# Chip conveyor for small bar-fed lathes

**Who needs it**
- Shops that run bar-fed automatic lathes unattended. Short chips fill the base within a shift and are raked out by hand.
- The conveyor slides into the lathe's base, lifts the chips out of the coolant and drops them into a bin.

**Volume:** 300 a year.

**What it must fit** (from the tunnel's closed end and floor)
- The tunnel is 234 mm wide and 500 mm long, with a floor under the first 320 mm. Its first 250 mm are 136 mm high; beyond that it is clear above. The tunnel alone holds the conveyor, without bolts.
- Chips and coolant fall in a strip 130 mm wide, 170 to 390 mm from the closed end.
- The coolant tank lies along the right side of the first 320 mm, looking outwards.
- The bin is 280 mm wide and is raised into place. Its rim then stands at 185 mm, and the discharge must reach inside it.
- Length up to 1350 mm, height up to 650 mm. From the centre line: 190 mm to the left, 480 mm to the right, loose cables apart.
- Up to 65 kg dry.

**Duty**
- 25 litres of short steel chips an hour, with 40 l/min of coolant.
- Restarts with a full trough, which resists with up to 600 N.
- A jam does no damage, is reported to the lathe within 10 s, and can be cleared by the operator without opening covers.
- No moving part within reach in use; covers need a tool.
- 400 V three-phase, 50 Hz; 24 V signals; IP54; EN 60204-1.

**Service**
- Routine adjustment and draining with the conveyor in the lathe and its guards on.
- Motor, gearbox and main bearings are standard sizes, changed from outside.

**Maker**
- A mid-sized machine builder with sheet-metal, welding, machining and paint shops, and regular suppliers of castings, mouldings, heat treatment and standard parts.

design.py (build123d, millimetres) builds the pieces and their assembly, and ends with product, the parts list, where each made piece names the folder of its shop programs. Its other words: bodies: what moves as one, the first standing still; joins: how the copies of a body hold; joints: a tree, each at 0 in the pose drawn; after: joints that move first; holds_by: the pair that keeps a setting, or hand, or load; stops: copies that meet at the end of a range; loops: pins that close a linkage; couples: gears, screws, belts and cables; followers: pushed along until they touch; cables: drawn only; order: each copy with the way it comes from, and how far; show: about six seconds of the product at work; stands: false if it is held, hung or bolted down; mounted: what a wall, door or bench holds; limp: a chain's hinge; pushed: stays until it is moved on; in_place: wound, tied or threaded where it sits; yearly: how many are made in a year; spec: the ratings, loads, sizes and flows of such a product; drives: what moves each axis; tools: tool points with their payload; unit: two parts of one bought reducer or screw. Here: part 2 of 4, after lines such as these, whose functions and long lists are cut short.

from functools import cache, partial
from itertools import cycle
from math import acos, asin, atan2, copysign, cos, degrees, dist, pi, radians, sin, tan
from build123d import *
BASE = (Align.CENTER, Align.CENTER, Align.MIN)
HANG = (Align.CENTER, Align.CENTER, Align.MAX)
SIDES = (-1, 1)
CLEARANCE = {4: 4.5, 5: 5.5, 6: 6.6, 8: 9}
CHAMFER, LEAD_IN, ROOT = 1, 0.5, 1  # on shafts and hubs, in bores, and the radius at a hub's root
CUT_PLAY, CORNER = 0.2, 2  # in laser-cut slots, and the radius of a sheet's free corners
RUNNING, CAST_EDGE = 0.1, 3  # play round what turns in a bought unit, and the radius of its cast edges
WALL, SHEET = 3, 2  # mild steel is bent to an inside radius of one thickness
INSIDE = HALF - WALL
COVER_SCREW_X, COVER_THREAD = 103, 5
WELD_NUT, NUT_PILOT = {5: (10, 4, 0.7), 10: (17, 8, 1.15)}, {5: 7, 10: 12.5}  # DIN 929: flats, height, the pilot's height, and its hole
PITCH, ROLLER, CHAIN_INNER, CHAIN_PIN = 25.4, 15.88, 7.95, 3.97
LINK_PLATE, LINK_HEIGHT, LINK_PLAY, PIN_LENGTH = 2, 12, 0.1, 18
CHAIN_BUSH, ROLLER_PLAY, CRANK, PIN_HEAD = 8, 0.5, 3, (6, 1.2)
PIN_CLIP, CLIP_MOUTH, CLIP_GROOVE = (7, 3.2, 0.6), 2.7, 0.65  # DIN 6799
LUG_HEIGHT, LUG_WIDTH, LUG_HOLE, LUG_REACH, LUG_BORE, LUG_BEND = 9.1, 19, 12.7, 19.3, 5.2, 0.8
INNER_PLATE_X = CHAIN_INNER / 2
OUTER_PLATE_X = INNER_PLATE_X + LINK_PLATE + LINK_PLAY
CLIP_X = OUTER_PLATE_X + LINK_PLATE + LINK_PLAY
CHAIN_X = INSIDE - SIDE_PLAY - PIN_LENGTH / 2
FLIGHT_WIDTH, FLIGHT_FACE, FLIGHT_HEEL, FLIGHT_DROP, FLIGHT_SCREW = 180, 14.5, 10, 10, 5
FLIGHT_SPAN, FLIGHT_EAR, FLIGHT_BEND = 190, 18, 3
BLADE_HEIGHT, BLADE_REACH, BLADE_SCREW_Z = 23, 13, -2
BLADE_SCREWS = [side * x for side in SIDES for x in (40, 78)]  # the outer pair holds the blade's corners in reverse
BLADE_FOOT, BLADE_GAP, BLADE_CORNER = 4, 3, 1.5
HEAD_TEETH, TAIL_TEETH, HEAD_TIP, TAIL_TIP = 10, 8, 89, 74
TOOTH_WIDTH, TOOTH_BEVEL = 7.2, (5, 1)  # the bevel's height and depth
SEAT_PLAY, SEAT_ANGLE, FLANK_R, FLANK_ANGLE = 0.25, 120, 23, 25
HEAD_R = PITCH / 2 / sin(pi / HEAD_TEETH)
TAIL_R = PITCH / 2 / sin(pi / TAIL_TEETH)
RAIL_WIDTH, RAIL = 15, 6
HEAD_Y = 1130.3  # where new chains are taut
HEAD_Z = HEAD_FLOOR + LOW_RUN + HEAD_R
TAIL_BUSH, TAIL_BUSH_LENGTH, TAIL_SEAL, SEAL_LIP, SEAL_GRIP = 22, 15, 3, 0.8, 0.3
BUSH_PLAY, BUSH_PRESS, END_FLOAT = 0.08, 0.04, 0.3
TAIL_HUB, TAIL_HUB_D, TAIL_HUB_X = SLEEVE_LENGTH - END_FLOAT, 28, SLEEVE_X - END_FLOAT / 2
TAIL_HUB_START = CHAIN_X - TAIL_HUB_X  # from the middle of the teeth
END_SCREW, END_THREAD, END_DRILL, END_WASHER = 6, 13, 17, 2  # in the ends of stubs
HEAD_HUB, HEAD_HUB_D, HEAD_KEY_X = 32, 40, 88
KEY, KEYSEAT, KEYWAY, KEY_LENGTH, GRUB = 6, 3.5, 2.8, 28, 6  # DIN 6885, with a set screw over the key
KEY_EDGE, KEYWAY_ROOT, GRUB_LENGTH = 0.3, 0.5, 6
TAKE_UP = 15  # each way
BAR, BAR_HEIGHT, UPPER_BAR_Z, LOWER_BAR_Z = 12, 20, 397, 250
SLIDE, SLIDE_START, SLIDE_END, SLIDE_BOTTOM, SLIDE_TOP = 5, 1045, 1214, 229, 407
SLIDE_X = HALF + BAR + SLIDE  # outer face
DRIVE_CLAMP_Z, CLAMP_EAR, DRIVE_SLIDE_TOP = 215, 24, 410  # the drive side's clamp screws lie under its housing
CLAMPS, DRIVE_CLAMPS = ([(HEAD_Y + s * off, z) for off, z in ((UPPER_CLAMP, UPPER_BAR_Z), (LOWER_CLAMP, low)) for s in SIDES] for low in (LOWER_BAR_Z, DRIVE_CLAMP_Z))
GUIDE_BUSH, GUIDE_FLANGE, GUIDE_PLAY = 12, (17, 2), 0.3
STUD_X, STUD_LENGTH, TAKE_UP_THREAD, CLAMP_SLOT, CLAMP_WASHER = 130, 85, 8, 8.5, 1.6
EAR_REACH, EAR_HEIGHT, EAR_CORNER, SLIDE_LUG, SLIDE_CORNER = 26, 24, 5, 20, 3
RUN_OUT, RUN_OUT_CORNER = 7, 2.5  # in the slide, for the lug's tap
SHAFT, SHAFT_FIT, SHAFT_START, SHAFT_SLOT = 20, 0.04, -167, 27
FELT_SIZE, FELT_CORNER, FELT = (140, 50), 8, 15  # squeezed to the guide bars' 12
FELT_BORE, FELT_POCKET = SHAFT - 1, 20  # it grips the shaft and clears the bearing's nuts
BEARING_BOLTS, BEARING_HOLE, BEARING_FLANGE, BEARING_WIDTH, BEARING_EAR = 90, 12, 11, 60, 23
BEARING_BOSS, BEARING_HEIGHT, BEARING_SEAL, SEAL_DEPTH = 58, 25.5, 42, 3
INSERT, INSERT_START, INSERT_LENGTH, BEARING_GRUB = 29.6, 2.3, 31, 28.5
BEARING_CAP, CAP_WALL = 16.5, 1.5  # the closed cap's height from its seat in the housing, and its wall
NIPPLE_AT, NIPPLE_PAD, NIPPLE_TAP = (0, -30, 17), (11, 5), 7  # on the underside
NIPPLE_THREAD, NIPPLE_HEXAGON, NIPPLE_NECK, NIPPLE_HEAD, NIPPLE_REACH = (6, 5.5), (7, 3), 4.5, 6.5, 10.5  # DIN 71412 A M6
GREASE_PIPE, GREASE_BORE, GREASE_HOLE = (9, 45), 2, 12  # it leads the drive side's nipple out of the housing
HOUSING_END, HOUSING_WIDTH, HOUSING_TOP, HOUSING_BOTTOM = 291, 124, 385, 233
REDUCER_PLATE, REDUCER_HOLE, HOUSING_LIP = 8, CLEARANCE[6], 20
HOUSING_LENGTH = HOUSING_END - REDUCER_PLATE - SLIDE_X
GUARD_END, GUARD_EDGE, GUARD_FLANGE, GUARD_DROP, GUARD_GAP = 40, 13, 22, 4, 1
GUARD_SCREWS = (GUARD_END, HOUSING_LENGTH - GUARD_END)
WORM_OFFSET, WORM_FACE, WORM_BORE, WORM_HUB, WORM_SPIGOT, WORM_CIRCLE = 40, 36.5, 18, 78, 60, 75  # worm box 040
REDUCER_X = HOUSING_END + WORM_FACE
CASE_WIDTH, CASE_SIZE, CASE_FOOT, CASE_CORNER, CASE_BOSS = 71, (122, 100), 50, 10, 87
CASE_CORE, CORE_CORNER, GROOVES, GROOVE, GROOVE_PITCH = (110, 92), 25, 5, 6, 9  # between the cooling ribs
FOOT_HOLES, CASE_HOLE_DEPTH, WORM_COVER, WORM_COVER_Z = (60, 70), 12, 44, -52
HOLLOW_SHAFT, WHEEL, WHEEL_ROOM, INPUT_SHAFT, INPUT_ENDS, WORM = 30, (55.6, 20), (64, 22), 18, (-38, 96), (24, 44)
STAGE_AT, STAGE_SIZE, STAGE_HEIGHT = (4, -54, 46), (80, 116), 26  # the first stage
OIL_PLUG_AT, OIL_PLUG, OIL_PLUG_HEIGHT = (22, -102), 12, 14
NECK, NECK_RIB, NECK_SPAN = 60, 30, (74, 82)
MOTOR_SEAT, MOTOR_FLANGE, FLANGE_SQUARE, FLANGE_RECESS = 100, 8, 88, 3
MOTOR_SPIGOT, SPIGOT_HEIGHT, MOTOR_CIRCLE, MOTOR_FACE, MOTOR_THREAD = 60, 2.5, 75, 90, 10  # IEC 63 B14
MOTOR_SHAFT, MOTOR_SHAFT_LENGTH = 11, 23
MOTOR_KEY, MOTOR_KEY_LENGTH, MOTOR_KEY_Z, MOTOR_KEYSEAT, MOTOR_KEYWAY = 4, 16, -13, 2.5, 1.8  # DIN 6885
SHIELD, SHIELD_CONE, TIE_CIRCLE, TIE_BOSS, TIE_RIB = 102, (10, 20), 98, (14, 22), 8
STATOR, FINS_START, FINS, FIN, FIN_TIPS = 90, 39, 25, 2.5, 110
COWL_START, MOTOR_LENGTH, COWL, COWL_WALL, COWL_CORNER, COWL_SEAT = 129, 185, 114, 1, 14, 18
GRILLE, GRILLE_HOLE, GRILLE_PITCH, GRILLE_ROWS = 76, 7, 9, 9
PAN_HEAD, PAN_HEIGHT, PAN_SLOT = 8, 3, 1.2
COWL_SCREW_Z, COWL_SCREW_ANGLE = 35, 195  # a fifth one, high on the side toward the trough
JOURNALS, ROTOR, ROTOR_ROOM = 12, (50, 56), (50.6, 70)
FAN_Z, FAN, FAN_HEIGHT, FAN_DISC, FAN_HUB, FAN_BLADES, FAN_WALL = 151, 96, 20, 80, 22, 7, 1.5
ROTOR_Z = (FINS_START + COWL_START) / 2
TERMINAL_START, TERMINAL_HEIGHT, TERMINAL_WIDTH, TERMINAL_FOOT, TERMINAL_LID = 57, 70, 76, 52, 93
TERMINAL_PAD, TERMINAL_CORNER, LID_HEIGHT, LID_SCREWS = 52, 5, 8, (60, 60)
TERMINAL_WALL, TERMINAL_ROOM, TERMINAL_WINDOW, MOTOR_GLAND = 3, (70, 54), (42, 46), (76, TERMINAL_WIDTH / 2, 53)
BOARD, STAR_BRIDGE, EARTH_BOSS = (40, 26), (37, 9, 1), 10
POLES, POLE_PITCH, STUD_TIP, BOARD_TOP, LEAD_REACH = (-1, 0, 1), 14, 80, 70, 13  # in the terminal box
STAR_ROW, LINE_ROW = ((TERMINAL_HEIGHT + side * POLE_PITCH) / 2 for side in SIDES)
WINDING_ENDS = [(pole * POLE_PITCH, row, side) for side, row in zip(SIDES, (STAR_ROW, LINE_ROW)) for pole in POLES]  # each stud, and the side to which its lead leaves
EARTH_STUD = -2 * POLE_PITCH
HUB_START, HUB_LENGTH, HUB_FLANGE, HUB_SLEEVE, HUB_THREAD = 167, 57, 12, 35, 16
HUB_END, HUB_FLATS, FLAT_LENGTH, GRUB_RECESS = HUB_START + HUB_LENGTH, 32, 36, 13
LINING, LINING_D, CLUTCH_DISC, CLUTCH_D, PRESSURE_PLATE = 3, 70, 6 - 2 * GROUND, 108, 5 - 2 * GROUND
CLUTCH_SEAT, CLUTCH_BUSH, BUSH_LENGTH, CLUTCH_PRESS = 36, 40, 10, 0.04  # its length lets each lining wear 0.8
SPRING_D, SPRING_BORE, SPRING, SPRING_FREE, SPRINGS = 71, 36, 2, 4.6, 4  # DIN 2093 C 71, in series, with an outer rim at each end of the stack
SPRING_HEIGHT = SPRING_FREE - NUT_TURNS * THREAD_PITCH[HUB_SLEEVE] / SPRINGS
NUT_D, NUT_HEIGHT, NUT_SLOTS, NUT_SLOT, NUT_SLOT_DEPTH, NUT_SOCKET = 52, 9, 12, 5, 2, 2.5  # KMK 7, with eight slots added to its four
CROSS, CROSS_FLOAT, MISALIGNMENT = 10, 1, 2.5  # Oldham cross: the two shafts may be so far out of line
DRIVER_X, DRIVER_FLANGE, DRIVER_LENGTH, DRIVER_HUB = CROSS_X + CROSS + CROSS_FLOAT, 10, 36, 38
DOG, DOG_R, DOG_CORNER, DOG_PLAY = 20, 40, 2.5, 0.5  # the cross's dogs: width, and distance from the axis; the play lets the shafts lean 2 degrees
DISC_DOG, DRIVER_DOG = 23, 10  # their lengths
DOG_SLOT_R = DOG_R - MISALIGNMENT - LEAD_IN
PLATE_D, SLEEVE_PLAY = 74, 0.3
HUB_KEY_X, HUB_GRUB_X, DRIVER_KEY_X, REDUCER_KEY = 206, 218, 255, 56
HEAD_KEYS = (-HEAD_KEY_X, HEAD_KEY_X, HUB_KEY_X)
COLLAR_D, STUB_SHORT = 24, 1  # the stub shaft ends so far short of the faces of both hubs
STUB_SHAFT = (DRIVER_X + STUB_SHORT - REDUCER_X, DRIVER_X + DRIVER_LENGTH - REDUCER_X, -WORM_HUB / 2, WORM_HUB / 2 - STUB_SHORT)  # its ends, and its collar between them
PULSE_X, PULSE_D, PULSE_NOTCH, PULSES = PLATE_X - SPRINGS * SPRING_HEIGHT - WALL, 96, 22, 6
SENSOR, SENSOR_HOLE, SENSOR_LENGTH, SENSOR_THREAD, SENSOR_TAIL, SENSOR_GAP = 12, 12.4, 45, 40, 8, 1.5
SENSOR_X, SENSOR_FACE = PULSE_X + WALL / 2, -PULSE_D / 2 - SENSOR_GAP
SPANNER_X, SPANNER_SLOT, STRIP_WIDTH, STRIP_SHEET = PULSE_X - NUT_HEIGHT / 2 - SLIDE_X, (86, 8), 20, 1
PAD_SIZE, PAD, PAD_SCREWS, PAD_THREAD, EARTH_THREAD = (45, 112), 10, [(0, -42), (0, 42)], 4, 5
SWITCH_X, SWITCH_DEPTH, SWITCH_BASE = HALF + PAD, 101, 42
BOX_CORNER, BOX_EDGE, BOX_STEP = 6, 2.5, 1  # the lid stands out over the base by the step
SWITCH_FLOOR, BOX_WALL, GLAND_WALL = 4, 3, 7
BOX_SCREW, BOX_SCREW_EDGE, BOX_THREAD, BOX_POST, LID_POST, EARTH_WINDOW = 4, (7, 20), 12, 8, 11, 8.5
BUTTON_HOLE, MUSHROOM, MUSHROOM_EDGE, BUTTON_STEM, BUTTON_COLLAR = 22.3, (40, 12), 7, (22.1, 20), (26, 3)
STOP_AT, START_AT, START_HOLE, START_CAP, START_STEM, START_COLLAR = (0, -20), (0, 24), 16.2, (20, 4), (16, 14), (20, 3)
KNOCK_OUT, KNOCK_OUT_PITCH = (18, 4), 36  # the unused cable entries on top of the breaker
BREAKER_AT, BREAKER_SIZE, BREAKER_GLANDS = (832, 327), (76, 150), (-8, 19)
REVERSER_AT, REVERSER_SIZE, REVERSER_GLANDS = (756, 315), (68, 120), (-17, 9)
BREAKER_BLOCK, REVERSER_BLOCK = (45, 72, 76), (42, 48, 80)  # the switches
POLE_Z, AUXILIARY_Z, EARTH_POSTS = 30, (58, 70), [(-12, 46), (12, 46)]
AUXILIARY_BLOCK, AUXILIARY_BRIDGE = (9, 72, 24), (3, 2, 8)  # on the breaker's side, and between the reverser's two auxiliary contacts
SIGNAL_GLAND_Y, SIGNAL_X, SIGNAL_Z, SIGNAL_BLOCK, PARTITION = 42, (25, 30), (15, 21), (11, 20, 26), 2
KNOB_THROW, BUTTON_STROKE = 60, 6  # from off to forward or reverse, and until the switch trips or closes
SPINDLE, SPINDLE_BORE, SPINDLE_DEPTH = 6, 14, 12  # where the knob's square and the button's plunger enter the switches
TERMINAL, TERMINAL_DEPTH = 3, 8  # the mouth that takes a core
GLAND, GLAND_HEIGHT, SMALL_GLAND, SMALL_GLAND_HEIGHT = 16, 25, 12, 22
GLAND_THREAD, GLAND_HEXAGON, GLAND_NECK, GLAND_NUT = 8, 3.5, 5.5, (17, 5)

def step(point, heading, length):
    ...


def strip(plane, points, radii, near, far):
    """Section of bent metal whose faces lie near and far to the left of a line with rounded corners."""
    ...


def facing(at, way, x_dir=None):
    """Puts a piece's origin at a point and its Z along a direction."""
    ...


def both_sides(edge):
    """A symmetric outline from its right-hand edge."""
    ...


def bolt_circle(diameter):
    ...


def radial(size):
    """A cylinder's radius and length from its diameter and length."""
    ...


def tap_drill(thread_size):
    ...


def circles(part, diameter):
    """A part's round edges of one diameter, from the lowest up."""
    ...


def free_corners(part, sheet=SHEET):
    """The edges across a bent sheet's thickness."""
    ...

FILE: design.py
def slide(bottom, top, slots):
    """Takes a UCFL204 unit on two M10 weld nuts, 90 apart. Slots: their places, what stands in them, and their width."""
    with BuildPart() as part:
        with BuildSketch():
            with Locations((SLIDE_START - HEAD_Y, bottom - HEAD_Z)):
                RectangleRounded(SLIDE_END - SLIDE_START, top - bottom, SLIDE_CORNER, align=Align.MIN)
            for places, pin, width in slots:
                with Locations([(y - HEAD_Y, z - HEAD_Z) for y, z in places]):
                    SlotOverall(2 * TAKE_UP + pin, width, mode=Mode.SUBTRACT)
            with Locations((SLIDE_START - HEAD_Y, 0)):
                RectangleRounded(2 * RUN_OUT, CLEARANCE[TAKE_UP_THREAD], RUN_OUT_CORNER, mode=Mode.SUBTRACT)
        extrude(amount=SLIDE / 2, both=True)
        Hole(SHAFT_SLOT / 2)
        with GridLocations(BEARING_BOLTS, 0, 2, 1):
            Hole(NUT_PILOT[10] / 2)
    return part.part


def make_bearing_slide():
    return slide(SLIDE_BOTTOM, SLIDE_TOP, [(CLAMPS, TAKE_UP_THREAD, CLAMP_SLOT)])


def make_drive_slide():
    """Carries the whole drive; it hangs on two guide bushes and is clamped under the housing."""
    guide = GUIDE_BUSH + GUIDE_PLAY
    return slide(DRIVE_CLAMP_Z - CLAMP_EAR / 2, DRIVE_SLIDE_TOP, [(DRIVE_CLAMPS[:2], guide, guide), (DRIVE_CLAMPS[2:], TAKE_UP_THREAD, CLAMP_SLOT)])


def make_guide_bush():
    """Its screw stays tight, so its flange keeps the drive slide upright while the chains are tensioned."""
    with BuildPart() as part:
        Cylinder(GUIDE_BUSH / 2, SLIDE + GUIDE_PLAY, align=HANG)
        Cylinder(*radial(GUIDE_FLANGE), align=BASE)
        Hole(CLAMP_SLOT / 2)
    return part.part


def make_slide_lug():
    with BuildPart() as part:
        Box(SLIDE_LUG, EAR_HEIGHT, BAR, align=BASE)
        Hole(TAKE_UP_THREAD / 2)
    return part.part


def make_slot_seal():
    """Felt, glued to the slide: it wipes wall and shaft, and keeps chips and splash in."""
    with BuildPart() as part:
        with BuildSketch():
            RectangleRounded(*FELT_SIZE, FELT_CORNER)
        extrude(amount=FELT)
        Hole(FELT_BORE / 2)
        with GridLocations(BEARING_BOLTS, 0, 2, 1):
            Hole(FELT_POCKET / 2)
    return part.part


def make_bearing_housing():
    """UCFL204 with its outer ring; the grease hole faces down."""
    lean = 90 - degrees(asin((BEARING_WIDTH - BEARING_EAR) / BEARING_BOLTS))
    (a, b), (c, d) = step((BEARING_BOLTS / 2, 0), lean, BEARING_EAR / 2), step((0, 0), lean, BEARING_WIDTH / 2)
    with BuildPart() as part:
        with BuildSketch():
            Circle(BEARING_WIDTH / 2)
            with GridLocations(BEARING_BOLTS, 0, 2, 1):
                Circle(BEARING_EAR / 2)
            Polygon(*both_sides([(c, -d), (a, -b), (a, b), (c, d)]), align=None)
        extrude(amount=BEARING_FLANGE)
        Cylinder(BEARING_BOSS / 2, BEARING_HEIGHT, align=BASE)
        fillet(part.edges().sort_by(Axis.Z)[-1], CAST_EDGE)
        with Locations((0, 0, BEARING_HEIGHT)):
            CounterBoreHole((INSERT + RUNNING) / 2, BEARING_SEAL / 2, SEAL_DEPTH)
        with GridLocations(BEARING_BOLTS, 0, 2, 1):
            Hole(BEARING_HOLE / 2)
        with Locations(facing(NIPPLE_AT, (0, -1, 0))):
            Cylinder(*radial(NIPPLE_PAD), align=HANG)
            Hole(NIPPLE_THREAD[0] / 2, NIPPLE_TAP)
    return part.part


def make_grease_nipple():
    with BuildPart() as part:
        with Locations((0, 0, NIPPLE_REACH)):
            Cylinder(NIPPLE_HEAD / 2, NIPPLE_REACH / 3, align=HANG)
        fillet(circles(part, NIPPLE_HEAD)[-1], NIPPLE_HEAD / 4)
        Cylinder(NIPPLE_NECK / 2, NIPPLE_REACH, align=BASE)
        add(hexagon(*NIPPLE_HEXAGON))
        Cylinder(*radial(NIPPLE_THREAD), align=HANG)
    return part.part


def make_grease_extension():
    with BuildPart() as part:
        add(hexagon(*GREASE_PIPE))
        Cylinder(*radial(NIPPLE_THREAD), align=HANG)
        with Locations((0, 0, GREASE_PIPE[1])):
            CounterBoreHole(GREASE_BORE / 2, NIPPLE_THREAD[0] / 2, NIPPLE_TAP)
    return part.part


def make_bearing_insert():
    with BuildPart() as part:
        with Locations((0, 0, INSERT_START)):
            Cylinder(INSERT / 2, INSERT_LENGTH, align=BASE)
        Hole(SHAFT / 2)
        add(grub_hole(BEARING_GRUB), mode=Mode.SUBTRACT)
    return part.part


def make_bearing_cap():
    """Pressed into the left bearing's housing, over the shaft's free end."""
    with BuildPart() as part:
        Cylinder((BEARING_SEAL + BUSH_PRESS) / 2, BEARING_CAP, align=BASE)
        fillet(part.edges().sort_by(Axis.Z)[-1], CORNER)
        Cylinder(BEARING_SEAL / 2 - CAP_WALL, BEARING_CAP - CAP_WALL, align=BASE, mode=Mode.SUBTRACT)
    return part.part


# Shafts and sprockets

def keyed_bore(diameter, start, length):
    """H7 bore with lead-ins and a DIN 6885 keyway toward +Y."""
    r, end = diameter / 2, start + length
    with BuildPart() as part:
        with BuildSketch(Plane.XZ):
            Polygon((0, start), (r + LEAD_IN, start), (r, start + LEAD_IN), (r, end - LEAD_IN), (r + LEAD_IN, end), (0, end), align=None)
        revolve()
        with BuildSketch(Plane.XY.offset(start)):
            RectangleRounded(KEY, r + KEYWAY, KEYWAY_ROOT, align=(Align.CENTER, Align.MIN))
        extrude(amount=length)
    return part.part


def keyseat(diameter, at, length):
    """DIN 6885 seat in a shaft along Z, open toward +Y."""
    with BuildSketch(Plane((0, diameter / 2 - KEYSEAT, at), x_dir=(0, 0, 1), z_dir=(0, 1, 0))) as sketch:
        SlotOverall(length, KEY)
    return sketch.sketch


def grub_hole(at):
    """M6, from the axis toward +Y."""
    return Solid.make_cylinder(GRUB / 2, LINING_D / 2, Plane((0, 0, at), z_dir=(0, 1, 0)))


def tooth_gap(radius):
    """ISO 1275 gap on a pitch radius, open toward +X: flank, roller seat, flank."""
    seat, outward = ROLLER / 2 + SEAT_PLAY, 180 - SEAT_ANGLE / 2
    foot = step((radius, 0), outward, seat)
    top = step(step(foot, outward, FLANK_R), FLANK_ANGLE - SEAT_ANGLE / 2, FLANK_R)
    with BuildSketch() as gap:
        with BuildLine():
            ThreePointArc(foot, (radius - seat, 0), (foot[0], -foot[1]))
            for side in SIDES:
                RadiusArc((foot[0], side * foot[1]), (top[0], side * top[1]), -side * FLANK_R)
            Polyline(top, (radius + seat, top[1]), (radius + seat, -top[1]), (top[0], -top[1]))
        make_face()
    return gap.sketch


def toothed_disc(teeth, radius, outside):
    """With a roller seat toward +Y and bevelled teeth."""
    tip, half, (height, depth), gap = outside / 2, TOOTH_WIDTH / 2, TOOTH_BEVEL, tooth_gap(radius)
    with BuildPart() as part:
        with BuildSketch(Plane.XZ):
            Polygon((0, -half), (tip - height, -half), (tip, depth - half), (tip, half - depth), (tip - height, half), (0, half), align=None)
        revolve()
        with BuildSketch():
            with PolarLocations(0, teeth, start_angle=90):
                add(gap)
        extrude(amount=half, both=True, mode=Mode.SUBTRACT)
    return part.part


def make_head_sprocket():
    with BuildPart() as part:
        add(toothed_disc(HEAD_TEETH, HEAD_R, HEAD_TIP))
        with Locations((0, 0, -TOOTH_WIDTH / 2)):
            Cylinder(HEAD_HUB_D / 2, HEAD_HUB, align=BASE)
        chamfer(part.edges().sort_by(Axis.Z)[-1], CHAMFER)
        fillet(circles(part, HEAD_HUB_D)[0], ROOT)
        add(keyed_bore(SHAFT, -TOOTH_WIDTH / 2, HEAD_HUB), mode=Mode.SUBTRACT)
        add(grub_hole(CHAIN_X - HEAD_KEY_X), mode=Mode.SUBTRACT)
    return part.part


def make_tail_sprocket():
    with BuildPart() as part:
        add(toothed_disc(TAIL_TEETH, TAIL_R, TAIL_TIP))
        with Locations((0, 0, TAIL_HUB_START)):
            Cylinder(TAIL_HUB_D / 2, TAIL_HUB, align=BASE)
        fillet(circles(part, TAIL_HUB_D)[1:-1], ROOT)
        Hole(TAIL_BUSH / 2)
        chamfer([edge for end in (0, -1) for edge in part.edges().group_by(Axis.Z)[end]], LEAD_IN)
    return part.part


def make_head_shaft():
    with BuildPart() as part:
        with Locations((0, 0, SHAFT_START)):
            Cylinder((SHAFT - SHAFT_FIT) / 2, HUB_END - SHAFT_START, align=BASE)
        chamfer(part.edges().filter_by(GeomType.CIRCLE), CHAMFER)
        for at in HEAD_KEYS:
            extrude(keyseat(SHAFT, at, KEY_LENGTH), KEY, mode=Mode.SUBTRACT)
    return part.part


def make_stub_shaft():
    """From the reducer's hollow shaft (worm box 040, 18 keyed) to the clutch driver."""
    start, collar_start, collar_end, end = STUB_SHAFT
    with BuildPart() as part:
        with Locations((0, 0, start)):
            Cylinder((WORM_BORE - SHAFT_FIT) / 2, end - start, align=BASE)
        chamfer(part.edges().filter_by(GeomType.CIRCLE), CHAMFER)
        with Locations((0, 0, collar_start)):
            Cylinder(COLLAR_D / 2, collar_end - collar_start, align=BASE)
        chamfer(circles(part, COLLAR_D), LEAD_IN)
        for at, length in ((DRIVER_KEY_X - REDUCER_X, KEY_LENGTH), (0, REDUCER_KEY)):
            extrude(keyseat(WORM_BORE, at, length), KEY, mode=Mode.SUBTRACT)
        with Locations((0, 0, end)):
            CounterBoreHole(tap_drill(END_SCREW) / 2, END_SCREW / 2, END_THREAD, depth=END_DRILL)
    return part.part


# Slip coupling

def make_clutch_hub():
    """Its sleeve has an M35 x 1.5 thread for the nut, two flats that turn the pressure plate and the pulse disc, and a larger seat for the bush."""
    with BuildPart() as part:
        with Locations((0, 0, HUB_LENGTH)):
            Cylinder((CLUTCH_SEAT - BUSH_PLAY) / 2, HUB_LENGTH - FLAT_LENGTH, align=HANG)
        chamfer(part.edges().sort_by(Axis.Z)[0], (CLUTCH_SEAT - BUSH_PLAY - HUB_SLEEVE) / 2)
        Cylinder(HUB_SLEEVE / 2, HUB_LENGTH, align=BASE)
        chamfer(part.edges().sort_by(Axis.Z)[0], CHAMFER)
        with Locations((0, 0, HUB_LENGTH)):
            Cylinder(LINING_D / 2, HUB_FLANGE, align=HANG)
        chamfer(circles(part, LINING_D), LEAD_IN)
        with GridLocations(HUB_FLATS + HUB_SLEEVE, 0, 2, 1):
            Box(HUB_SLEEVE, HUB_SLEEVE, FLAT_LENGTH, align=BASE, mode=Mode.SUBTRACT)
        add(keyed_bore(SHAFT, 0, HUB_LENGTH), mode=Mode.SUBTRACT)
        add(grub_hole(HUB_GRUB_X - HUB_START), mode=Mode.SUBTRACT)
        with Locations(facing((0, LINING_D / 2, HUB_GRUB_X - HUB_START), (0, 1, 0))):
            Hole(CLEARANCE[GRUB] / 2, GRUB_RECESS)
    return part.part


def opposite_pair(radius, width, angle):
    """The outline of two dogs or slots, from a radius out past the coupling's rim."""
    with BuildSketch() as pair:
        with PolarLocations(radius, 2, start_angle=angle):
            RectangleRounded(CLUTCH_D / 2, width, DOG_CORNER, align=(Align.MIN, Align.CENTER))
    return pair.sketch


def clutch_blank():
    with BuildPart() as part:
        add(ring(CLUTCH_D, CLUTCH_BUSH, CLUTCH_DISC))
        chamfer(circles(part, CLUTCH_BUSH)[-1], LEAD_IN)
    return part.part


def make_clutch_disc():
    """Slips between the linings; the cross's long dogs stand in its two slots."""
    with BuildPart() as part:
        add(clutch_blank())
        extrude(opposite_pair(DOG_SLOT_R, DOG + DOG_PLAY, 90), CLUTCH_DISC, mode=Mode.SUBTRACT)
    return part.part


def make_coupling_cross():
    """Floats between driver and disc, its two pairs of dogs square to each other, so that it passes torque alone.
    Acetal slides dry on the slots' flanks: no oil, grease or paste goes on any piece of the coupling."""
    with BuildPart() as part:
        Box(2 * CLUTCH_D, 2 * CLUTCH_D, CROSS, align=BASE)
        extrude(opposite_pair(DOG_R, DOG, 90), -DISC_DOG)
        extrude(opposite_pair(DOG_R, DOG, 0), CROSS + DRIVER_DOG)
        fillet([edge for face in part.faces() for root in face.inner_wires() for edge in root.edges()], ROOT)
        Cylinder(CLUTCH_D / 2, CLUTCH_D, mode=Mode.INTERSECT)
    return part.part


def make_clutch_bush():
    return ring(CLUTCH_BUSH + CLUTCH_PRESS, CLUTCH_SEAT, BUSH_LENGTH)


def sleeve_bore():
    """Slides on the hub's sleeve and turns with its flats."""
    with BuildSketch() as bore:
        Circle((HUB_SLEEVE + SLEEVE_PLAY) / 2)
        Rectangle(HUB_FLATS + SLEEVE_PLAY, LINING_D, mode=Mode.INTERSECT)
    return bore.sketch


def make_pressure_plate():
    with BuildPart() as part:
        Cylinder(PLATE_D / 2, PRESSURE_PLATE, align=BASE)
        extrude(sleeve_bore(), PRESSURE_PLATE, mode=Mode.SUBTRACT)
    return part.part


def make_pulse_disc():
    """The nut's washer. Its lobes pass the sensor, and stand still when the coupling slips."""
    with BuildPart() as part:
        with BuildSketch():
            Circle(PULSE_D / 2)
            with PolarLocations(PULSE_D / 2, PULSES):
                Circle(PULSE_NOTCH / 2, mode=Mode.SUBTRACT)
        extrude(amount=WALL)
        extrude(sleeve_bore(), WALL, mode=Mode.SUBTRACT)
    return part.part


def make_sensor():
    """M12 x 1, its face at Z = 0."""
    with BuildPart() as part:
        Cylinder(SENSOR / 2, SENSOR_THREAD, align=HANG)
        chamfer(part.edges().filter_by(GeomType.CIRCLE), LEAD_IN)
        Cylinder(SENSOR_TAIL / 2, SENSOR_LENGTH, align=HANG)
    return part.part


def make_clutch_driver():
    with BuildPart() as part:
        Cylinder(CLUTCH_D / 2, DRIVER_FLANGE, align=BASE)
        chamfer(circles(part, CLUTCH_D), LEAD_IN)
        Cylinder(DRIVER_HUB / 2, DRIVER_LENGTH, align=BASE)
        chamfer(part.edges().sort_by(Axis.Z)[-1], CHAMFER)
        fillet(circles(part, DRIVER_HUB)[0], ROOT)
        add(keyed_bore(WORM_BORE, 0, DRIVER_LENGTH), mode=Mode.SUBTRACT)
        extrude(opposite_pair(DOG_SLOT_R, DOG + DOG_PLAY, 0), DRIVER_FLANGE, mode=Mode.SUBTRACT)
        add(grub_hole(DRIVER_KEY_X - DRIVER_X), mode=Mode.SUBTRACT)
    return part.part


def make_friction_lining():
    return ring(LINING_D, CLUTCH_BUSH + SLEEVE_PLAY, LINING)


def make_disc_spring():
    """As fitted, pressed by a sixth of its travel."""
    with BuildPart() as part:
        with BuildSketch(Plane.XZ):
            Polygon((SPRING_D / 2, 0), (SPRING_D / 2, SPRING), (SPRING_BORE / 2, SPRING_HEIGHT), (SPRING_BORE / 2, SPRING_HEIGHT - SPRING), align=None)
        revolve()
    return part.part


def make_clutch_nut():
    """Sets the slip torque; a screw in its rim locks it on the thread. Its slots lie close enough for a spanner's short strokes through the guard."""
    with BuildPart() as part:
        add(ring(NUT_D, HUB_SLEEVE, NUT_HEIGHT))
        with PolarLocations(NUT_D / 2, NUT_SLOTS):
            Box(2 * NUT_SLOT_DEPTH, NUT_SLOT, NUT_HEIGHT, align=BASE, mode=Mode.SUBTRACT)
        add(Rot(Z=45) * facing((NUT_D / 2, 0, NUT_HEIGHT / 2), (-1, 0, 0)) * hexagon(NUT_SOCKET, NUT_SOCKET), mode=Mode.SUBTRACT)
    return part.part


# Drive housing

def guard_screws():
    """Two in the housing's lip and two in its underside."""
    back, low, high = HOUSING_WIDTH / 2, HOUSING_BOTTOM - HEAD_Z, HOUSING_TOP - HEAD_Z
    return [facing((x, back, high - GUARD_EDGE), (0, 1, 0)) for x in GUARD_SCREWS] + [facing((x, back - GUARD_EDGE, low), (0, 0, -1)) for x in GUARD_SCREWS]


def make_drive_housing():
    """A channel between slide and reducer plate."""
    y, low, high = HOUSING_WIDTH / 2, HOUSING_BOTTOM - HEAD_Z, HOUSING_TOP - HEAD_Z
    section = [(y, high - HOUSING_LIP), (y, high), (-y, high), (-y, low), (y - SHEET, low)]
    with BuildPart() as part:
        extrude(strip(Plane.YZ, section, [2 * WALL] * 3, 0, WALL), HOUSING_LENGTH, dir=(1, 0, 0))
        with Locations(guard_screws()):
            Hole(NUT_PILOT[COVER_THREAD] / 2, WALL)
        with Locations(facing((SENSOR_X - SLIDE_X, 0, low), (0, 0, -1))):
            Hole(SENSOR_HOLE / 2, WALL)  # sensor bracket M12
        with Locations(facing((NIPPLE_AT[2], 0, low), (0, 0, -1))):
            Hole(GREASE_HOLE / 2, WALL)
    return part.part


def make_reducer_plate():
    """Worm box 040 face: spigot 60, four M6 on 75."""
    with BuildPart() as part:
        with BuildSketch():
            with Locations((0, HOUSING_BOTTOM - HEAD_Z)):
                RectangleRounded(HOUSING_WIDTH, HOUSING_TOP - HOUSING_BOTTOM, 2 * WALL, align=(Align.CENTER, Align.MIN))
        extrude(amount=REDUCER_PLATE)
        Hole(WORM_SPIGOT / 2)
        chamfer(circles(part, WORM_SPIGOT)[-1], LEAD_IN)
        with Locations(bolt_circle(WORM_CIRCLE)):
            Hole(REDUCER_HOLE / 2)
    return part.part


def make_coupling_guard():
    """Closes the back of the drive housing; a slot lets a spanner in to the clutch nut."""
    y, low, high = HOUSING_WIDTH / 2, HOUSING_BOTTOM - HEAD_Z, HOUSING_TOP - HEAD_Z
    with BuildPart() as part:
        extrude(strip(Plane.YZ.offset(GUARD_GAP), [(y - GUARD_FLANGE, low), (y, low), (y, high - GUARD_DROP)], [SHEET], -SHEET, 0), HOUSING_LENGTH - 2 * GUARD_GAP, dir=(1, 0, 0))
        fillet(free_corners(part), CORNER)
        with Locations(guard_screws()):
            Hole(CLEARANCE[COVER_THREAD] / 2, SHEET)
        with BuildSketch(Plane.XZ.offset(-y - SHEET)), Locations((SPANNER_X, 0)):
            SlotOverall(*SPANNER_SLOT, rotation=90)
        extrude(amount=SHEET, mode=Mode.SUBTRACT)
    return part.part


def make_guard_strip():
    """Covers the spanner's slot; it lies on the coupling guard, under two of its screws."""
    y, low, high = HOUSING_WIDTH / 2, HOUSING_BOTTOM - HEAD_Z, HOUSING_TOP - HEAD_Z
    with BuildPart() as part:
        extrude(strip(Plane.YZ.offset(GUARD_END - STRIP_WIDTH / 2), [(y - GUARD_FLANGE, low), (y, low), (y, high - GUARD_DROP)], [SHEET], -SHEET - STRIP_SHEET, -SHEET), STRIP_WIDTH, dir=(1, 0, 0))
        fillet(free_corners(part, STRIP_SHEET), CORNER)
        with Locations(guard_screws()[::2]):
            Hole(CLEARANCE[COVER_THREAD] / 2, 2 * SHEET)
    return part.part


# Chains and flights

def link_plate(x):
    with BuildPart() as part:
        with BuildSketch(Plane.YZ.offset(x)):
            SlotCenterToCenter(PITCH, LINK_HEIGHT)
        extrude(amount=LINK_PLATE)
    return part.part


def link_joint(y):
    return facing((0, y, 0), (1, 0, 0))


def chain_link(plate, rollers, pins):
    """Two plates with bushed rollers or riveted pins at the given ends."""
    with BuildPart() as part:
        add(plate)
        mirror(about=Plane.YZ)
        for end in rollers:
            with Locations(link_joint(end * PITCH / 2)):
                Cylinder(CHAIN_BUSH / 2, CHAIN_INNER)
                Cylinder(ROLLER / 2, CHAIN_INNER - ROLLER_PLAY)
                Hole((CHAIN_PIN + LINK_PLAY) / 2)
        for end in pins:
            with Locations(link_joint(end * PITCH / 2)):
                Cylinder(CHAIN_PIN / 2, PIN_LENGTH)
    return part.part


def with_lug(link, x):
    """One plate is drawn up and bent out, with a hole for an M5 screw."""
    lug = strip(Plane.XZ, [(x, LINK_HEIGHT / 4), (x, LUG_HEIGHT), (LUG_REACH, LUG_HEIGHT)], [LINK_PLATE + LUG_BEND], -LINK_PLATE, 0)
    with BuildPart() as part:
        add(link)
        extrude(lug, LUG_WIDTH / 2, both=True)
        with Locations((LUG_HOLE, 0)):
            Hole(LUG_BORE / 2)
    return part.part


def make_roller_link():
    return chain_link(link_plate(INNER_PLATE_X), SIDES, ())


def make_pin_link():
    return chain_link(link_plate(OUTER_PLATE_X), (), SIDES)


def make_roller_lug_link():
    return with_lug(make_roller_link(), INNER_PLATE_X)


def make_pin_lug_link():
    return with_lug(make_pin_link(), OUTER_PLATE_X)


def make_cranked_link():
    """Closes a chain of an odd number of pitches; its wide end takes the connecting pin."""
    crank = [(INNER_PLATE_X, -PITCH), (INNER_PLATE_X, -CRANK), (OUTER_PLATE_X, CRANK), (OUTER_PLATE_X, PITCH)]
    with BuildPart() as plate:
        extrude(strip(Plane.XY, crank, [CRANK] * 2, -LINK_PLATE, 0), LINK_HEIGHT, both=True)
        with BuildSketch(Plane.YZ):
            SlotCenterToCenter(PITCH, LINK_HEIGHT)
        extrude(amount=PIN_LENGTH, mode=Mode.INTERSECT)
        with Locations(link_joint(PITCH / 2)):
            Hole((CHAIN_PIN + LINK_PLAY / 2) / 2)
    return chain_link(plate.part, [-1], ())


def make_connecting_pin():
    """With its clip off, it is drawn out toward the middle of the trough to part the chain."""
    with BuildPart() as part:
        with Locations((0, 0, OUTER_PLATE_X + LINK_PLATE)):
            Cylinder(CHAIN_PIN / 2, PIN_LENGTH, align=HANG)
            Cylinder(*radial(PIN_HEAD), align=BASE)
        add(Pos(Z=-CLIP_X - CLIP_GROOVE) * ring(*PIN_CLIP[:2], CLIP_GROOVE), mode=Mode.SUBTRACT)
    return part.part


def make_pin_clip():
    with BuildPart() as part:
        add(ring(*PIN_CLIP))
        Box(PIN_CLIP[0], CLIP_MOUTH, CLIP_GROOVE, align=(Align.MIN, Align.CENTER, Align.MIN), mode=Mode.SUBTRACT)
    return part.part


def make_flight():
    """An angle from chain to chain that carries the blade, tempered to spring back from a jam; coolant drains through its middle hole."""
    with BuildPart() as part:
        extrude(strip(Plane.YZ, [(-FLIGHT_HEEL, LUG_HEIGHT + SHEET), (FLIGHT_FACE, LUG_HEIGHT + SHEET), (FLIGHT_FACE, -FLIGHT_DROP)], [FLIGHT_BEND + SHEET], -SHEET, 0), FLIGHT_WIDTH / 2, both=True)
        with BuildSketch(Plane.XY.offset(LUG_HEIGHT)):
            RectangleRounded(FLIGHT_SPAN, FLIGHT_EAR, CORNER)
        extrude(amount=SHEET)
        with GridLocations(CHAIN_X - LUG_HOLE, 0, 3, 1):
            Hole(CLEARANCE[FLIGHT_SCREW] / 2)
        with Locations([facing((x, FLIGHT_FACE, BLADE_SCREW_Z), (0, 1, 0)) for x in BLADE_SCREWS]):
            Hole(CLEARANCE[FLIGHT_SCREW] / 2)
    return part.part


def make_scraper_blade():
    """Hardened; its foot reaches under the chains, to the rails."""
    with BuildPart() as part:
        with BuildSketch() as outline:
            Rectangle(FLIGHT_WIDTH, BLADE_HEIGHT, align=(Align.CENTER, Align.MIN))
            Rectangle(2 * (INSIDE - RAIL_WIDTH - BLADE_GAP), BLADE_FOOT, align=(Align.CENTER, Align.MIN))
            fillet(outline.vertices().filter_by_position(Axis.Y, BLADE_FOOT, BLADE_HEIGHT), BLADE_CORNER)
        extrude(amount=WALL)
        with Locations([(x, BLADE_REACH + BLADE_SCREW_Z) for x in BLADE_SCREWS]):
            Hole(CLEARANCE[FLIGHT_SCREW] / 2)
    return part.part


# Gearmotor. The reducer's origin is the middle of its hollow shaft, the motor's the seat of its flange.

def worm_housing():
    """Ribbed all round, with the holes of its feet (worm box 040: 70 x 60) and the cover of the worm's bearing."""
    middle = (CASE_FOOT - CASE_SIZE[0] / 2, 0)
    with BuildPart() as part:
        with BuildSketch(Plane.YZ), Locations(middle):
            RectangleRounded(*CASE_SIZE, CASE_CORNER)
        extrude(amount=CASE_WIDTH / 2, both=True)
        chamfer([edge for end in (0, -1) for edge in part.edges().group_by(Axis.X)[end]], CHAMFER)
        with BuildSketch(*[Plane.YZ.offset((k - (GROOVES - 1) / 2) * GROOVE_PITCH) for k in range(GROOVES)]), Locations(middle):
            Rectangle(*CASE_SIZE)
            RectangleRounded(*CASE_CORE, CORE_CORNER, mode=Mode.SUBTRACT)
        extrude(amount=GROOVE / 2, both=True, mode=Mode.SUBTRACT)
        with Locations((0, -WORM_OFFSET)):
            Cylinder(WORM_COVER / 2, -WORM_COVER_Z, align=HANG)
        with Locations(Plane.YZ):
            Cylinder(CASE_BOSS / 2, 2 * WORM_FACE)
            Cylinder((WORM_SPIGOT - SHAFT_FIT) / 2, WORM_HUB)
        with Locations(facing((0, CASE_FOOT, 0), (0, 1, 0))), GridLocations(*FOOT_HOLES, 2, 2):
            Hole(REDUCER_HOLE / 2, CASE_HOLE_DEPTH)
    return part.part


def make_reducer_case():
    """The first stage lies on the worm's housing, and a ribbed neck carries the motor's flange."""
    foot, neck, housing = STAGE_AT[2] + STAGE_HEIGHT, MOTOR_SEAT - MOTOR_FLANGE, worm_housing()
    with BuildPart() as part:
        with BuildSketch(Plane(STAGE_AT)):
            RectangleRounded(*STAGE_SIZE, CASE_CORNER)
        extrude(amount=STAGE_HEIGHT)
        fillet(part.edges().group_by(Axis.Z)[-1], CORNER)
        add(Pos(*OIL_PLUG_AT, STAGE_AT[2] - OIL_PLUG_HEIGHT) * hexagon(OIL_PLUG, OIL_PLUG_HEIGHT))
        add(housing)
        with BuildSketch(Plane((0, -WORM_OFFSET, foot))):
            Circle(NECK / 2)
            RectangleRounded(NECK_RIB, NECK_SPAN[1], CAST_EDGE)
            with Locations((STAGE_AT[0], 0)):
                RectangleRounded(NECK_SPAN[0], NECK_RIB, CAST_EDGE)
        extrude(amount=neck - foot)
        with BuildSketch(Plane((0, -WORM_OFFSET, neck))):
            RectangleRounded(FLANGE_SQUARE, FLANGE_SQUARE, CASE_CORNER)
            with Locations(bolt_circle(MOTOR_CIRCLE)):
                Circle(CLEARANCE[5] / 2, mode=Mode.SUBTRACT)
        extrude(amount=MOTOR_FLANGE)
        with Locations(Plane.YZ):
            Cylinder(*radial(WHEEL_ROOM), mode=Mode.SUBTRACT)
            Hole((HOLLOW_SHAFT + RUNNING) / 2)
        with Locations((0, -WORM_OFFSET, MOTOR_SEAT)):
            CounterBoreHole((INPUT_SHAFT + RUNNING) / 2, MOTOR_SPIGOT / 2, FLANGE_RECESS, depth=MOTOR_SEAT - INPUT_ENDS[0] + CHAMFER)
        with Locations((0, -WORM_OFFSET)):
            Cylinder(*(size + RUNNING for size in radial(WORM)), mode=Mode.SUBTRACT)
        with Locations([facing((side * WORM_FACE, y, z), (side, 0, 0)) for side in SIDES for y, z in bolt_circle(WORM_CIRCLE)]):
            Hole(6 / 2, CASE_HOLE_DEPTH)
    return part.part


def make_reducer_output():
    """The hollow shaft with its worm wheel."""
    with BuildPart() as part:
        Cylinder(HOLLOW_SHAFT / 2, WORM_HUB)
        Cylinder(*radial(WHEEL))
        add(keyed_bore(WORM_BORE, -WORM_HUB / 2, WORM_HUB), mode=Mode.SUBTRACT)
    return part.part


def make_reducer_input():
    """The motor's keyed socket and the worm, on the motor's origin."""
    low, high = INPUT_ENDS
    with BuildPart() as part:
        with Locations((0, 0, high - MOTOR_SEAT)):
            Cylinder(INPUT_SHAFT / 2, high - low, align=HANG)
        with Locations((0, 0, -MOTOR_SEAT)):
            Cylinder(*radial(WORM))
        with BuildSketch():
            Circle(MOTOR_SHAFT / 2)
            Rectangle(MOTOR_KEY, MOTOR_SHAFT / 2 + MOTOR_KEYWAY, align=(Align.CENTER, Align.MIN))
        extrude(amount=-MOTOR_SHAFT_LENGTH - CHAMFER, mode=Mode.SUBTRACT)
    return part.part


def lead_holes():
    """From the terminal box into the stator."""
    return [facing((TERMINAL_FOOT, y, z + side * LEAD_REACH), (1, 0, 0)) for y, z, side in WINDING_ENDS]


def terminal_stud(y, z):
    """M4, with its nut."""
    with BuildPart() as part:
        with Locations(facing((BOARD_TOP, y, z), (1, 0, 0))):
            Cylinder(4 / 2, STUD_TIP - BOARD_TOP, align=BASE)
            add(hexagon(7, 4))
    return part.part


def terminal_board():
    """U1, V1 and W1 are in the upper row, the star bridge is on the lower."""
    studs = [terminal_stud(y, z) for y, z, _ in WINDING_ENDS]
    with BuildPart() as part:
        with Locations(facing((TERMINAL_FOOT, 0, TERMINAL_HEIGHT / 2), (1, 0, 0))):
            Box(*BOARD, BOARD_TOP - TERMINAL_FOOT, align=BASE)
        with Locations(facing((BOARD_TOP, 0, STAR_ROW), (1, 0, 0))):
            Box(*STAR_BRIDGE, align=BASE)
        add(studs)
    return part.part

def make_motor_case():
    """The finned stator frame, with a rib for each tie bolt and the terminal board on its pad."""
    with BuildPart() as part:
        with BuildSketch(Plane.XY.offset(FINS_START)):
            Circle(STATOR / 2)
            with PolarLocations(FIN_TIPS / 2, FINS, start_angle=45, angular_range=270, endpoint=True):
                Rectangle(FIN_TIPS - STATOR, FIN, align=(Align.MAX, Align.CENTER))
            with PolarLocations(0, 2, start_angle=45, angular_range=180):
                Rectangle(FIN_TIPS, TIE_RIB)
            Rectangle(TERMINAL_FOOT, TERMINAL_PAD, align=(Align.MIN, Align.CENTER))
        extrude(amount=COWL_START - FINS_START)
        with BuildSketch(Plane.XY.offset(COWL_START)):
            Circle(STATOR / 2)
            with PolarLocations(0, 2, start_angle=45, angular_range=180):
                Rectangle(COWL, TIE_RIB)
            Circle(COWL / 2 - COWL_WALL, mode=Mode.INTERSECT)
        extrude(amount=COWL_SEAT)
        Hole((JOURNALS + RUNNING) / 2)
        with Locations((0, 0, ROTOR_Z)):
            Cylinder(*radial(ROTOR_ROOM), mode=Mode.SUBTRACT)
        add(Pos(Z=TERMINAL_START) * terminal_board())
        with Locations((0, 0, TERMINAL_START)), Locations(lead_holes()):
            Hole(TERMINAL / 2, LEAD_REACH)
    return part.part


def make_motor_shield():
    """IEC 63 B14 flange: spigot 60, four M5 on 75."""
    spigot, face, rim = (MOTOR_SPIGOT - SHAFT_FIT) / 2, MOTOR_FACE / 2, SHIELD / 2
    with BuildPart() as part:
        with BuildSketch(Plane.XZ):
            Polygon((0, -SPIGOT_HEIGHT), (spigot, -SPIGOT_HEIGHT), (spigot, 0), (face, 0), *zip((face, rim), SHIELD_CONE), (rim, FINS_START), (0, FINS_START), align=None)
        revolve()
        with Locations((0, 0, FINS_START)), Locations(bolt_circle(TIE_CIRCLE)):
            Cylinder(*radial(TIE_BOSS), align=HANG)
        Hole((JOURNALS + RUNNING) / 2)
        with Locations(bolt_circle(MOTOR_CIRCLE)):
            Hole(5 / 2, MOTOR_THREAD)
    return part.part


def pan_head():
    """Of the slotted screws that come with the motor."""
    with BuildPart() as part:
        Cylinder(PAN_HEAD / 2, PAN_HEIGHT, align=BASE)
        fillet(part.edges().sort_by(Axis.Z)[-1], PAN_HEIGHT / 2)
        with Locations((0, 0, PAN_HEIGHT)):
            Box(PAN_HEAD, PAN_SLOT, PAN_SLOT, align=HANG, mode=Mode.SUBTRACT)
    return part.part


def make_motor_cowl():
    height, head = MOTOR_LENGTH - COWL_START, pan_head()
    with BuildPart() as part:
        Cylinder(COWL / 2, height, align=BASE)
        fillet(part.edges().sort_by(Axis.Z)[-1], COWL_CORNER)
        offset(amount=-COWL_WALL, openings=part.faces().sort_by(Axis.Z)[0])
        with BuildSketch(Plane.XY.offset(height)):  # air inlet
            with Locations([at for at in GridLocations(GRILLE_PITCH, GRILLE_PITCH, GRILLE_ROWS, GRILLE_ROWS).local_locations if at.position.length < GRILLE / 2]):
                Rectangle(GRILLE_HOLE, GRILLE_HOLE)
        extrude(amount=-COWL_WALL, mode=Mode.SUBTRACT)
        with Locations((0, 0, COWL_SEAT / 2)), PolarLocations((COWL - COWL_WALL) / 2, 4, start_angle=45):
            add(head, rotation=(0, 90, 0))
        with Locations((0, 0, COWL_SCREW_Z)), PolarLocations((COWL - COWL_WALL) / 2, 1, start_angle=COWL_SCREW_ANGLE):
            add(head, rotation=(0, 90, 0))
    return part.part


def terminal_outline(x):
    with BuildSketch(Plane.YZ.offset(x)) as outline:
        RectangleRounded(TERMINAL_WIDTH, TERMINAL_HEIGHT, TERMINAL_CORNER, align=(Align.CENTER, Align.MIN))
    return outline.sketch


def make_terminal_box():
    """A frame round the terminal board, with the earth stud on a boss."""
    floor, earth_stud = TERMINAL_FOOT + TERMINAL_WALL, terminal_stud(EARTH_STUD, LINE_ROW)
    with BuildPart() as part:
        extrude(terminal_outline(TERMINAL_FOOT), TERMINAL_LID - TERMINAL_FOOT)
        with Locations(facing((floor, 0, TERMINAL_HEIGHT / 2), (1, 0, 0))):
            Box(*TERMINAL_ROOM, TERMINAL_LID, align=BASE, mode=Mode.SUBTRACT)
            Box(*TERMINAL_WINDOW, TERMINAL_WALL, align=HANG, mode=Mode.SUBTRACT)
        with Locations(facing((floor, EARTH_STUD, LINE_ROW), (1, 0, 0))):
            Cylinder(EARTH_BOSS / 2, BOARD_TOP - floor, align=BASE)
        add(earth_stud)
        with Locations(facing(MOTOR_GLAND, (0, 1, 0))):
            Hole(GLAND / 2, TERMINAL_WALL)
    return part.part


def make_terminal_lid():
    head = pan_head()
    with BuildPart() as part:
        extrude(terminal_outline(TERMINAL_LID), LID_HEIGHT)
        fillet(part.edges().group_by(Axis.X)[-1], CAST_EDGE)
        with Locations(facing((TERMINAL_LID, 0, TERMINAL_HEIGHT / 2), (1, 0, 0))):
            Box(*TERMINAL_ROOM, LID_HEIGHT - TERMINAL_WALL, align=BASE, mode=Mode.SUBTRACT)
            with Locations((0, 0, LID_HEIGHT - PAN_HEIGHT / 3)), GridLocations(*LID_SCREWS, 2, 2):
                add(head)
    return part.part


def make_motor_shaft():
    """With its key, rotor and fan."""
    with BuildPart() as part:
        Cylinder(MOTOR_SHAFT / 2, MOTOR_SHAFT_LENGTH, align=HANG)
        Cylinder(JOURNALS / 2, FAN_Z + FAN_HEIGHT + SHEET, align=BASE)
        with Locations((0, 0, ROTOR_Z)):
            Cylinder(*radial(ROTOR))
        with Locations((0, MOTOR_SHAFT / 2 - MOTOR_KEYSEAT, MOTOR_KEY_Z)):
            Box(MOTOR_KEY, MOTOR_KEY, MOTOR_KEY_LENGTH, align=(Align.CENTER, Align.MIN, Align.CENTER))
        with Locations((0, 0, FAN_Z)):
            Cylinder(FAN_DISC / 2, SHEET, align=BASE)
            Cylinder(FAN_HUB / 2, FAN_HEIGHT, align=BASE)
            with PolarLocations(FAN / 4, FAN_BLADES):
                Box(FAN / 2, FAN_WALL, FAN_HEIGHT, align=BASE)
    return part.part


# Switches and plug. An enclosure stands on Z = 0, with its glands toward -Y.

def lid_screws(size):
    x, y = (length / 2 - edge for length, edge in zip(size, BOX_SCREW_EDGE))
    return both_sides([(x, -y), (x, y)])


def gland_seat(size, x):
    return facing((x, BOX_STEP - size[1] / 2, SWITCH_BASE / 2), (0, -1, 0))


def inset(size, by):
    return [length - 2 * by for length in size]


def enclosure_base(size, glands, block, terminals, spindles):
    """The terminals are mouths in the switch's two end faces; its buttons or knob enter at the spindles."""
    width, length = inset(size, BOX_STEP + BOX_WALL)
    with BuildPart() as part:
        with BuildSketch():
            RectangleRounded(*inset(size, BOX_STEP), BOX_CORNER - BOX_STEP)
        extrude(amount=SWITCH_BASE)
        with Locations((0, length / 2, SWITCH_FLOOR)):
            Box(width, length + BOX_WALL - GLAND_WALL, SWITCH_BASE, align=(Align.CENTER, Align.MAX, Align.MIN), mode=Mode.SUBTRACT)
        Box(*block, align=BASE)  # the switch
        with Locations((0, 0, block[2])), Locations(spindles):
            Hole(SPINDLE_BORE / 2, SPINDLE_DEPTH)
        with Locations(lid_screws(size)):
            Box(BOX_POST, BOX_POST, SWITCH_BASE, align=BASE)
        with Locations((0, 0, SWITCH_BASE)), Locations(lid_screws(size)):
            Cylinder(BOX_SCREW / 2, BOX_THREAD, align=HANG, mode=Mode.SUBTRACT)
        with Locations(PAD_SCREWS):
            Hole(CLEARANCE[PAD_THREAD] / 2)
        with Locations(EARTH_POSTS):
            Hole(EARTH_WINDOW / 2)
        with Locations([facing(at, (0, at[1], 0)) for at in terminals]):
            Hole(TERMINAL / 2, TERMINAL_DEPTH)
        with Locations([gland_seat(size, x) for x in glands]):
            Hole(GLAND / 2, GLAND_THREAD)
    return part.part


def enclosure_lid(size, bores):
    height = SWITCH_DEPTH - SWITCH_BASE
    with BuildPart() as part:
        with BuildSketch():
            RectangleRounded(*size, BOX_CORNER)
        extrude(amount=height)
        fillet(part.edges().group_by(Axis.Z)[-1], BOX_EDGE)
        Box(*inset(size, BOX_STEP + BOX_WALL), height - BOX_WALL, align=BASE, mode=Mode.SUBTRACT)
        with Locations(lid_screws(size)):
            Box(LID_POST, LID_POST, height - BOX_WALL, align=BASE)
        with Locations((0, 0, height)), Locations(lid_screws(size)):
            CounterBoreHole(CLEARANCE[BOX_SCREW] / 2, BOX_SCREW, height - SWITCH_FLOOR)
        for at, bore in bores.items():
            with Locations(at):
                Hole(bore / 2)
    return part.part


def breaker_terminals(side):
    """The line comes in at the bottom (-1), the load leaves at the top (1)."""
    return [(pole * POLE_PITCH, side * BREAKER_BLOCK[1] / 2, POLE_Z) for pole in POLES]


def signal_terminals(side, column=0):
    """24 V and pulse. The sensor's cores come in at the top (1), the reverser's and the plug's side by side at the bottom (-1)."""
    return [(SIGNAL_X[column], side * SIGNAL_BLOCK[1] / 2, z) for z in SIGNAL_Z]


def reverser_terminals(x):
    """One for each contact chamber, over a gland."""
    return [(x, -REVERSER_BLOCK[1] / 2, POLE_Z + pole * POLE_PITCH) for pole in POLES]


FORWARD_CONTACT, REVERSE_CONTACT = ([(REVERSER_GLANDS[1] + side * POLE_PITCH / 2, -REVERSER_BLOCK[1] / 2, z) for side in SIDES] for z in AUXILIARY_Z)
BREAKER_CONTACT = [(-(BREAKER_BLOCK[0] + AUXILIARY_BLOCK[0]) / 2, -AUXILIARY_BLOCK[1] / 2, z) for z in AUXILIARY_Z]
SIGNAL_GLAND = facing((BREAKER_SIZE[0] / 2 - BOX_STEP, SIGNAL_GLAND_Y, SWITCH_BASE / 2), (1, 0, 0))


def make_breaker_base():
    """Two signal terminals lie on one side of the switch, behind a partition. On the other the phases pass
    under its auxiliary contact, which opens and closes with them."""
    top = BREAKER_SIZE[1] / 2 - BOX_STEP
    with BuildPart() as part:
        add(enclosure_base(BREAKER_SIZE, BREAKER_GLANDS, BREAKER_BLOCK, breaker_terminals(1) + breaker_terminals(-1), [STOP_AT, START_AT]))
        with Locations((sum(SIGNAL_X) / 2, 0)):
            Box(*SIGNAL_BLOCK, align=BASE)
        with Locations((BREAKER_BLOCK[0] / 2, 0)):
            Box(PARTITION, top, SWITCH_BASE, align=(Align.MAX, Align.MIN, Align.MIN))
        with Locations((-BREAKER_BLOCK[0] / 2, 0, BREAKER_BLOCK[2])):
            Box(*AUXILIARY_BLOCK, align=(Align.MAX, Align.CENTER, Align.MAX))
        with Locations([facing(at, (0, at[1], 0)) for at in signal_terminals(1) + signal_terminals(-1)[:1] + signal_terminals(-1, 1) + BREAKER_CONTACT]):
            Hole(TERMINAL / 2, TERMINAL_DEPTH)
        with Locations(SIGNAL_GLAND):
            Hole(SMALL_GLAND / 2 + RUNNING, BOX_WALL)
        with Locations(facing((0, top, SWITCH_BASE - KNOCK_OUT[0] / 2 - BOX_WALL), (0, 1, 0))), GridLocations(KNOCK_OUT_PITCH, 0, 2, 1):
            Cylinder(*radial(KNOCK_OUT), align=BASE)
    return part.part


def make_breaker_lid():
    return enclosure_lid(BREAKER_SIZE, {STOP_AT: BUTTON_HOLE, START_AT: START_HOLE})


def push_button(cap, edge, stem, collar):
    """At the end of its stroke its plunger works the switch."""
    with BuildPart() as part:
        with Locations((0, 0, BUTTON_STROKE)):
            Cylinder(*radial(cap), align=BASE)
            fillet(part.edges().sort_by(Axis.Z)[-1], edge)
            Cylinder(*radial(stem), align=HANG)
            Cylinder(SPINDLE / 2, SWITCH_DEPTH - BREAKER_BLOCK[2] + SPINDLE_DEPTH, align=HANG)
        with Locations((0, 0, -BOX_WALL)):
            Cylinder(*radial(collar), align=HANG)
    return part.part


def make_stop_button():
    """Latching mushroom: it trips the switch."""
    return push_button(MUSHROOM, MUSHROOM_EDGE, BUTTON_STEM, BUTTON_COLLAR)


def make_start_button():
    """Resets and closes the switch after a stop or an overload."""
    return push_button(START_CAP, CHAMFER, START_STEM, START_COLLAR)
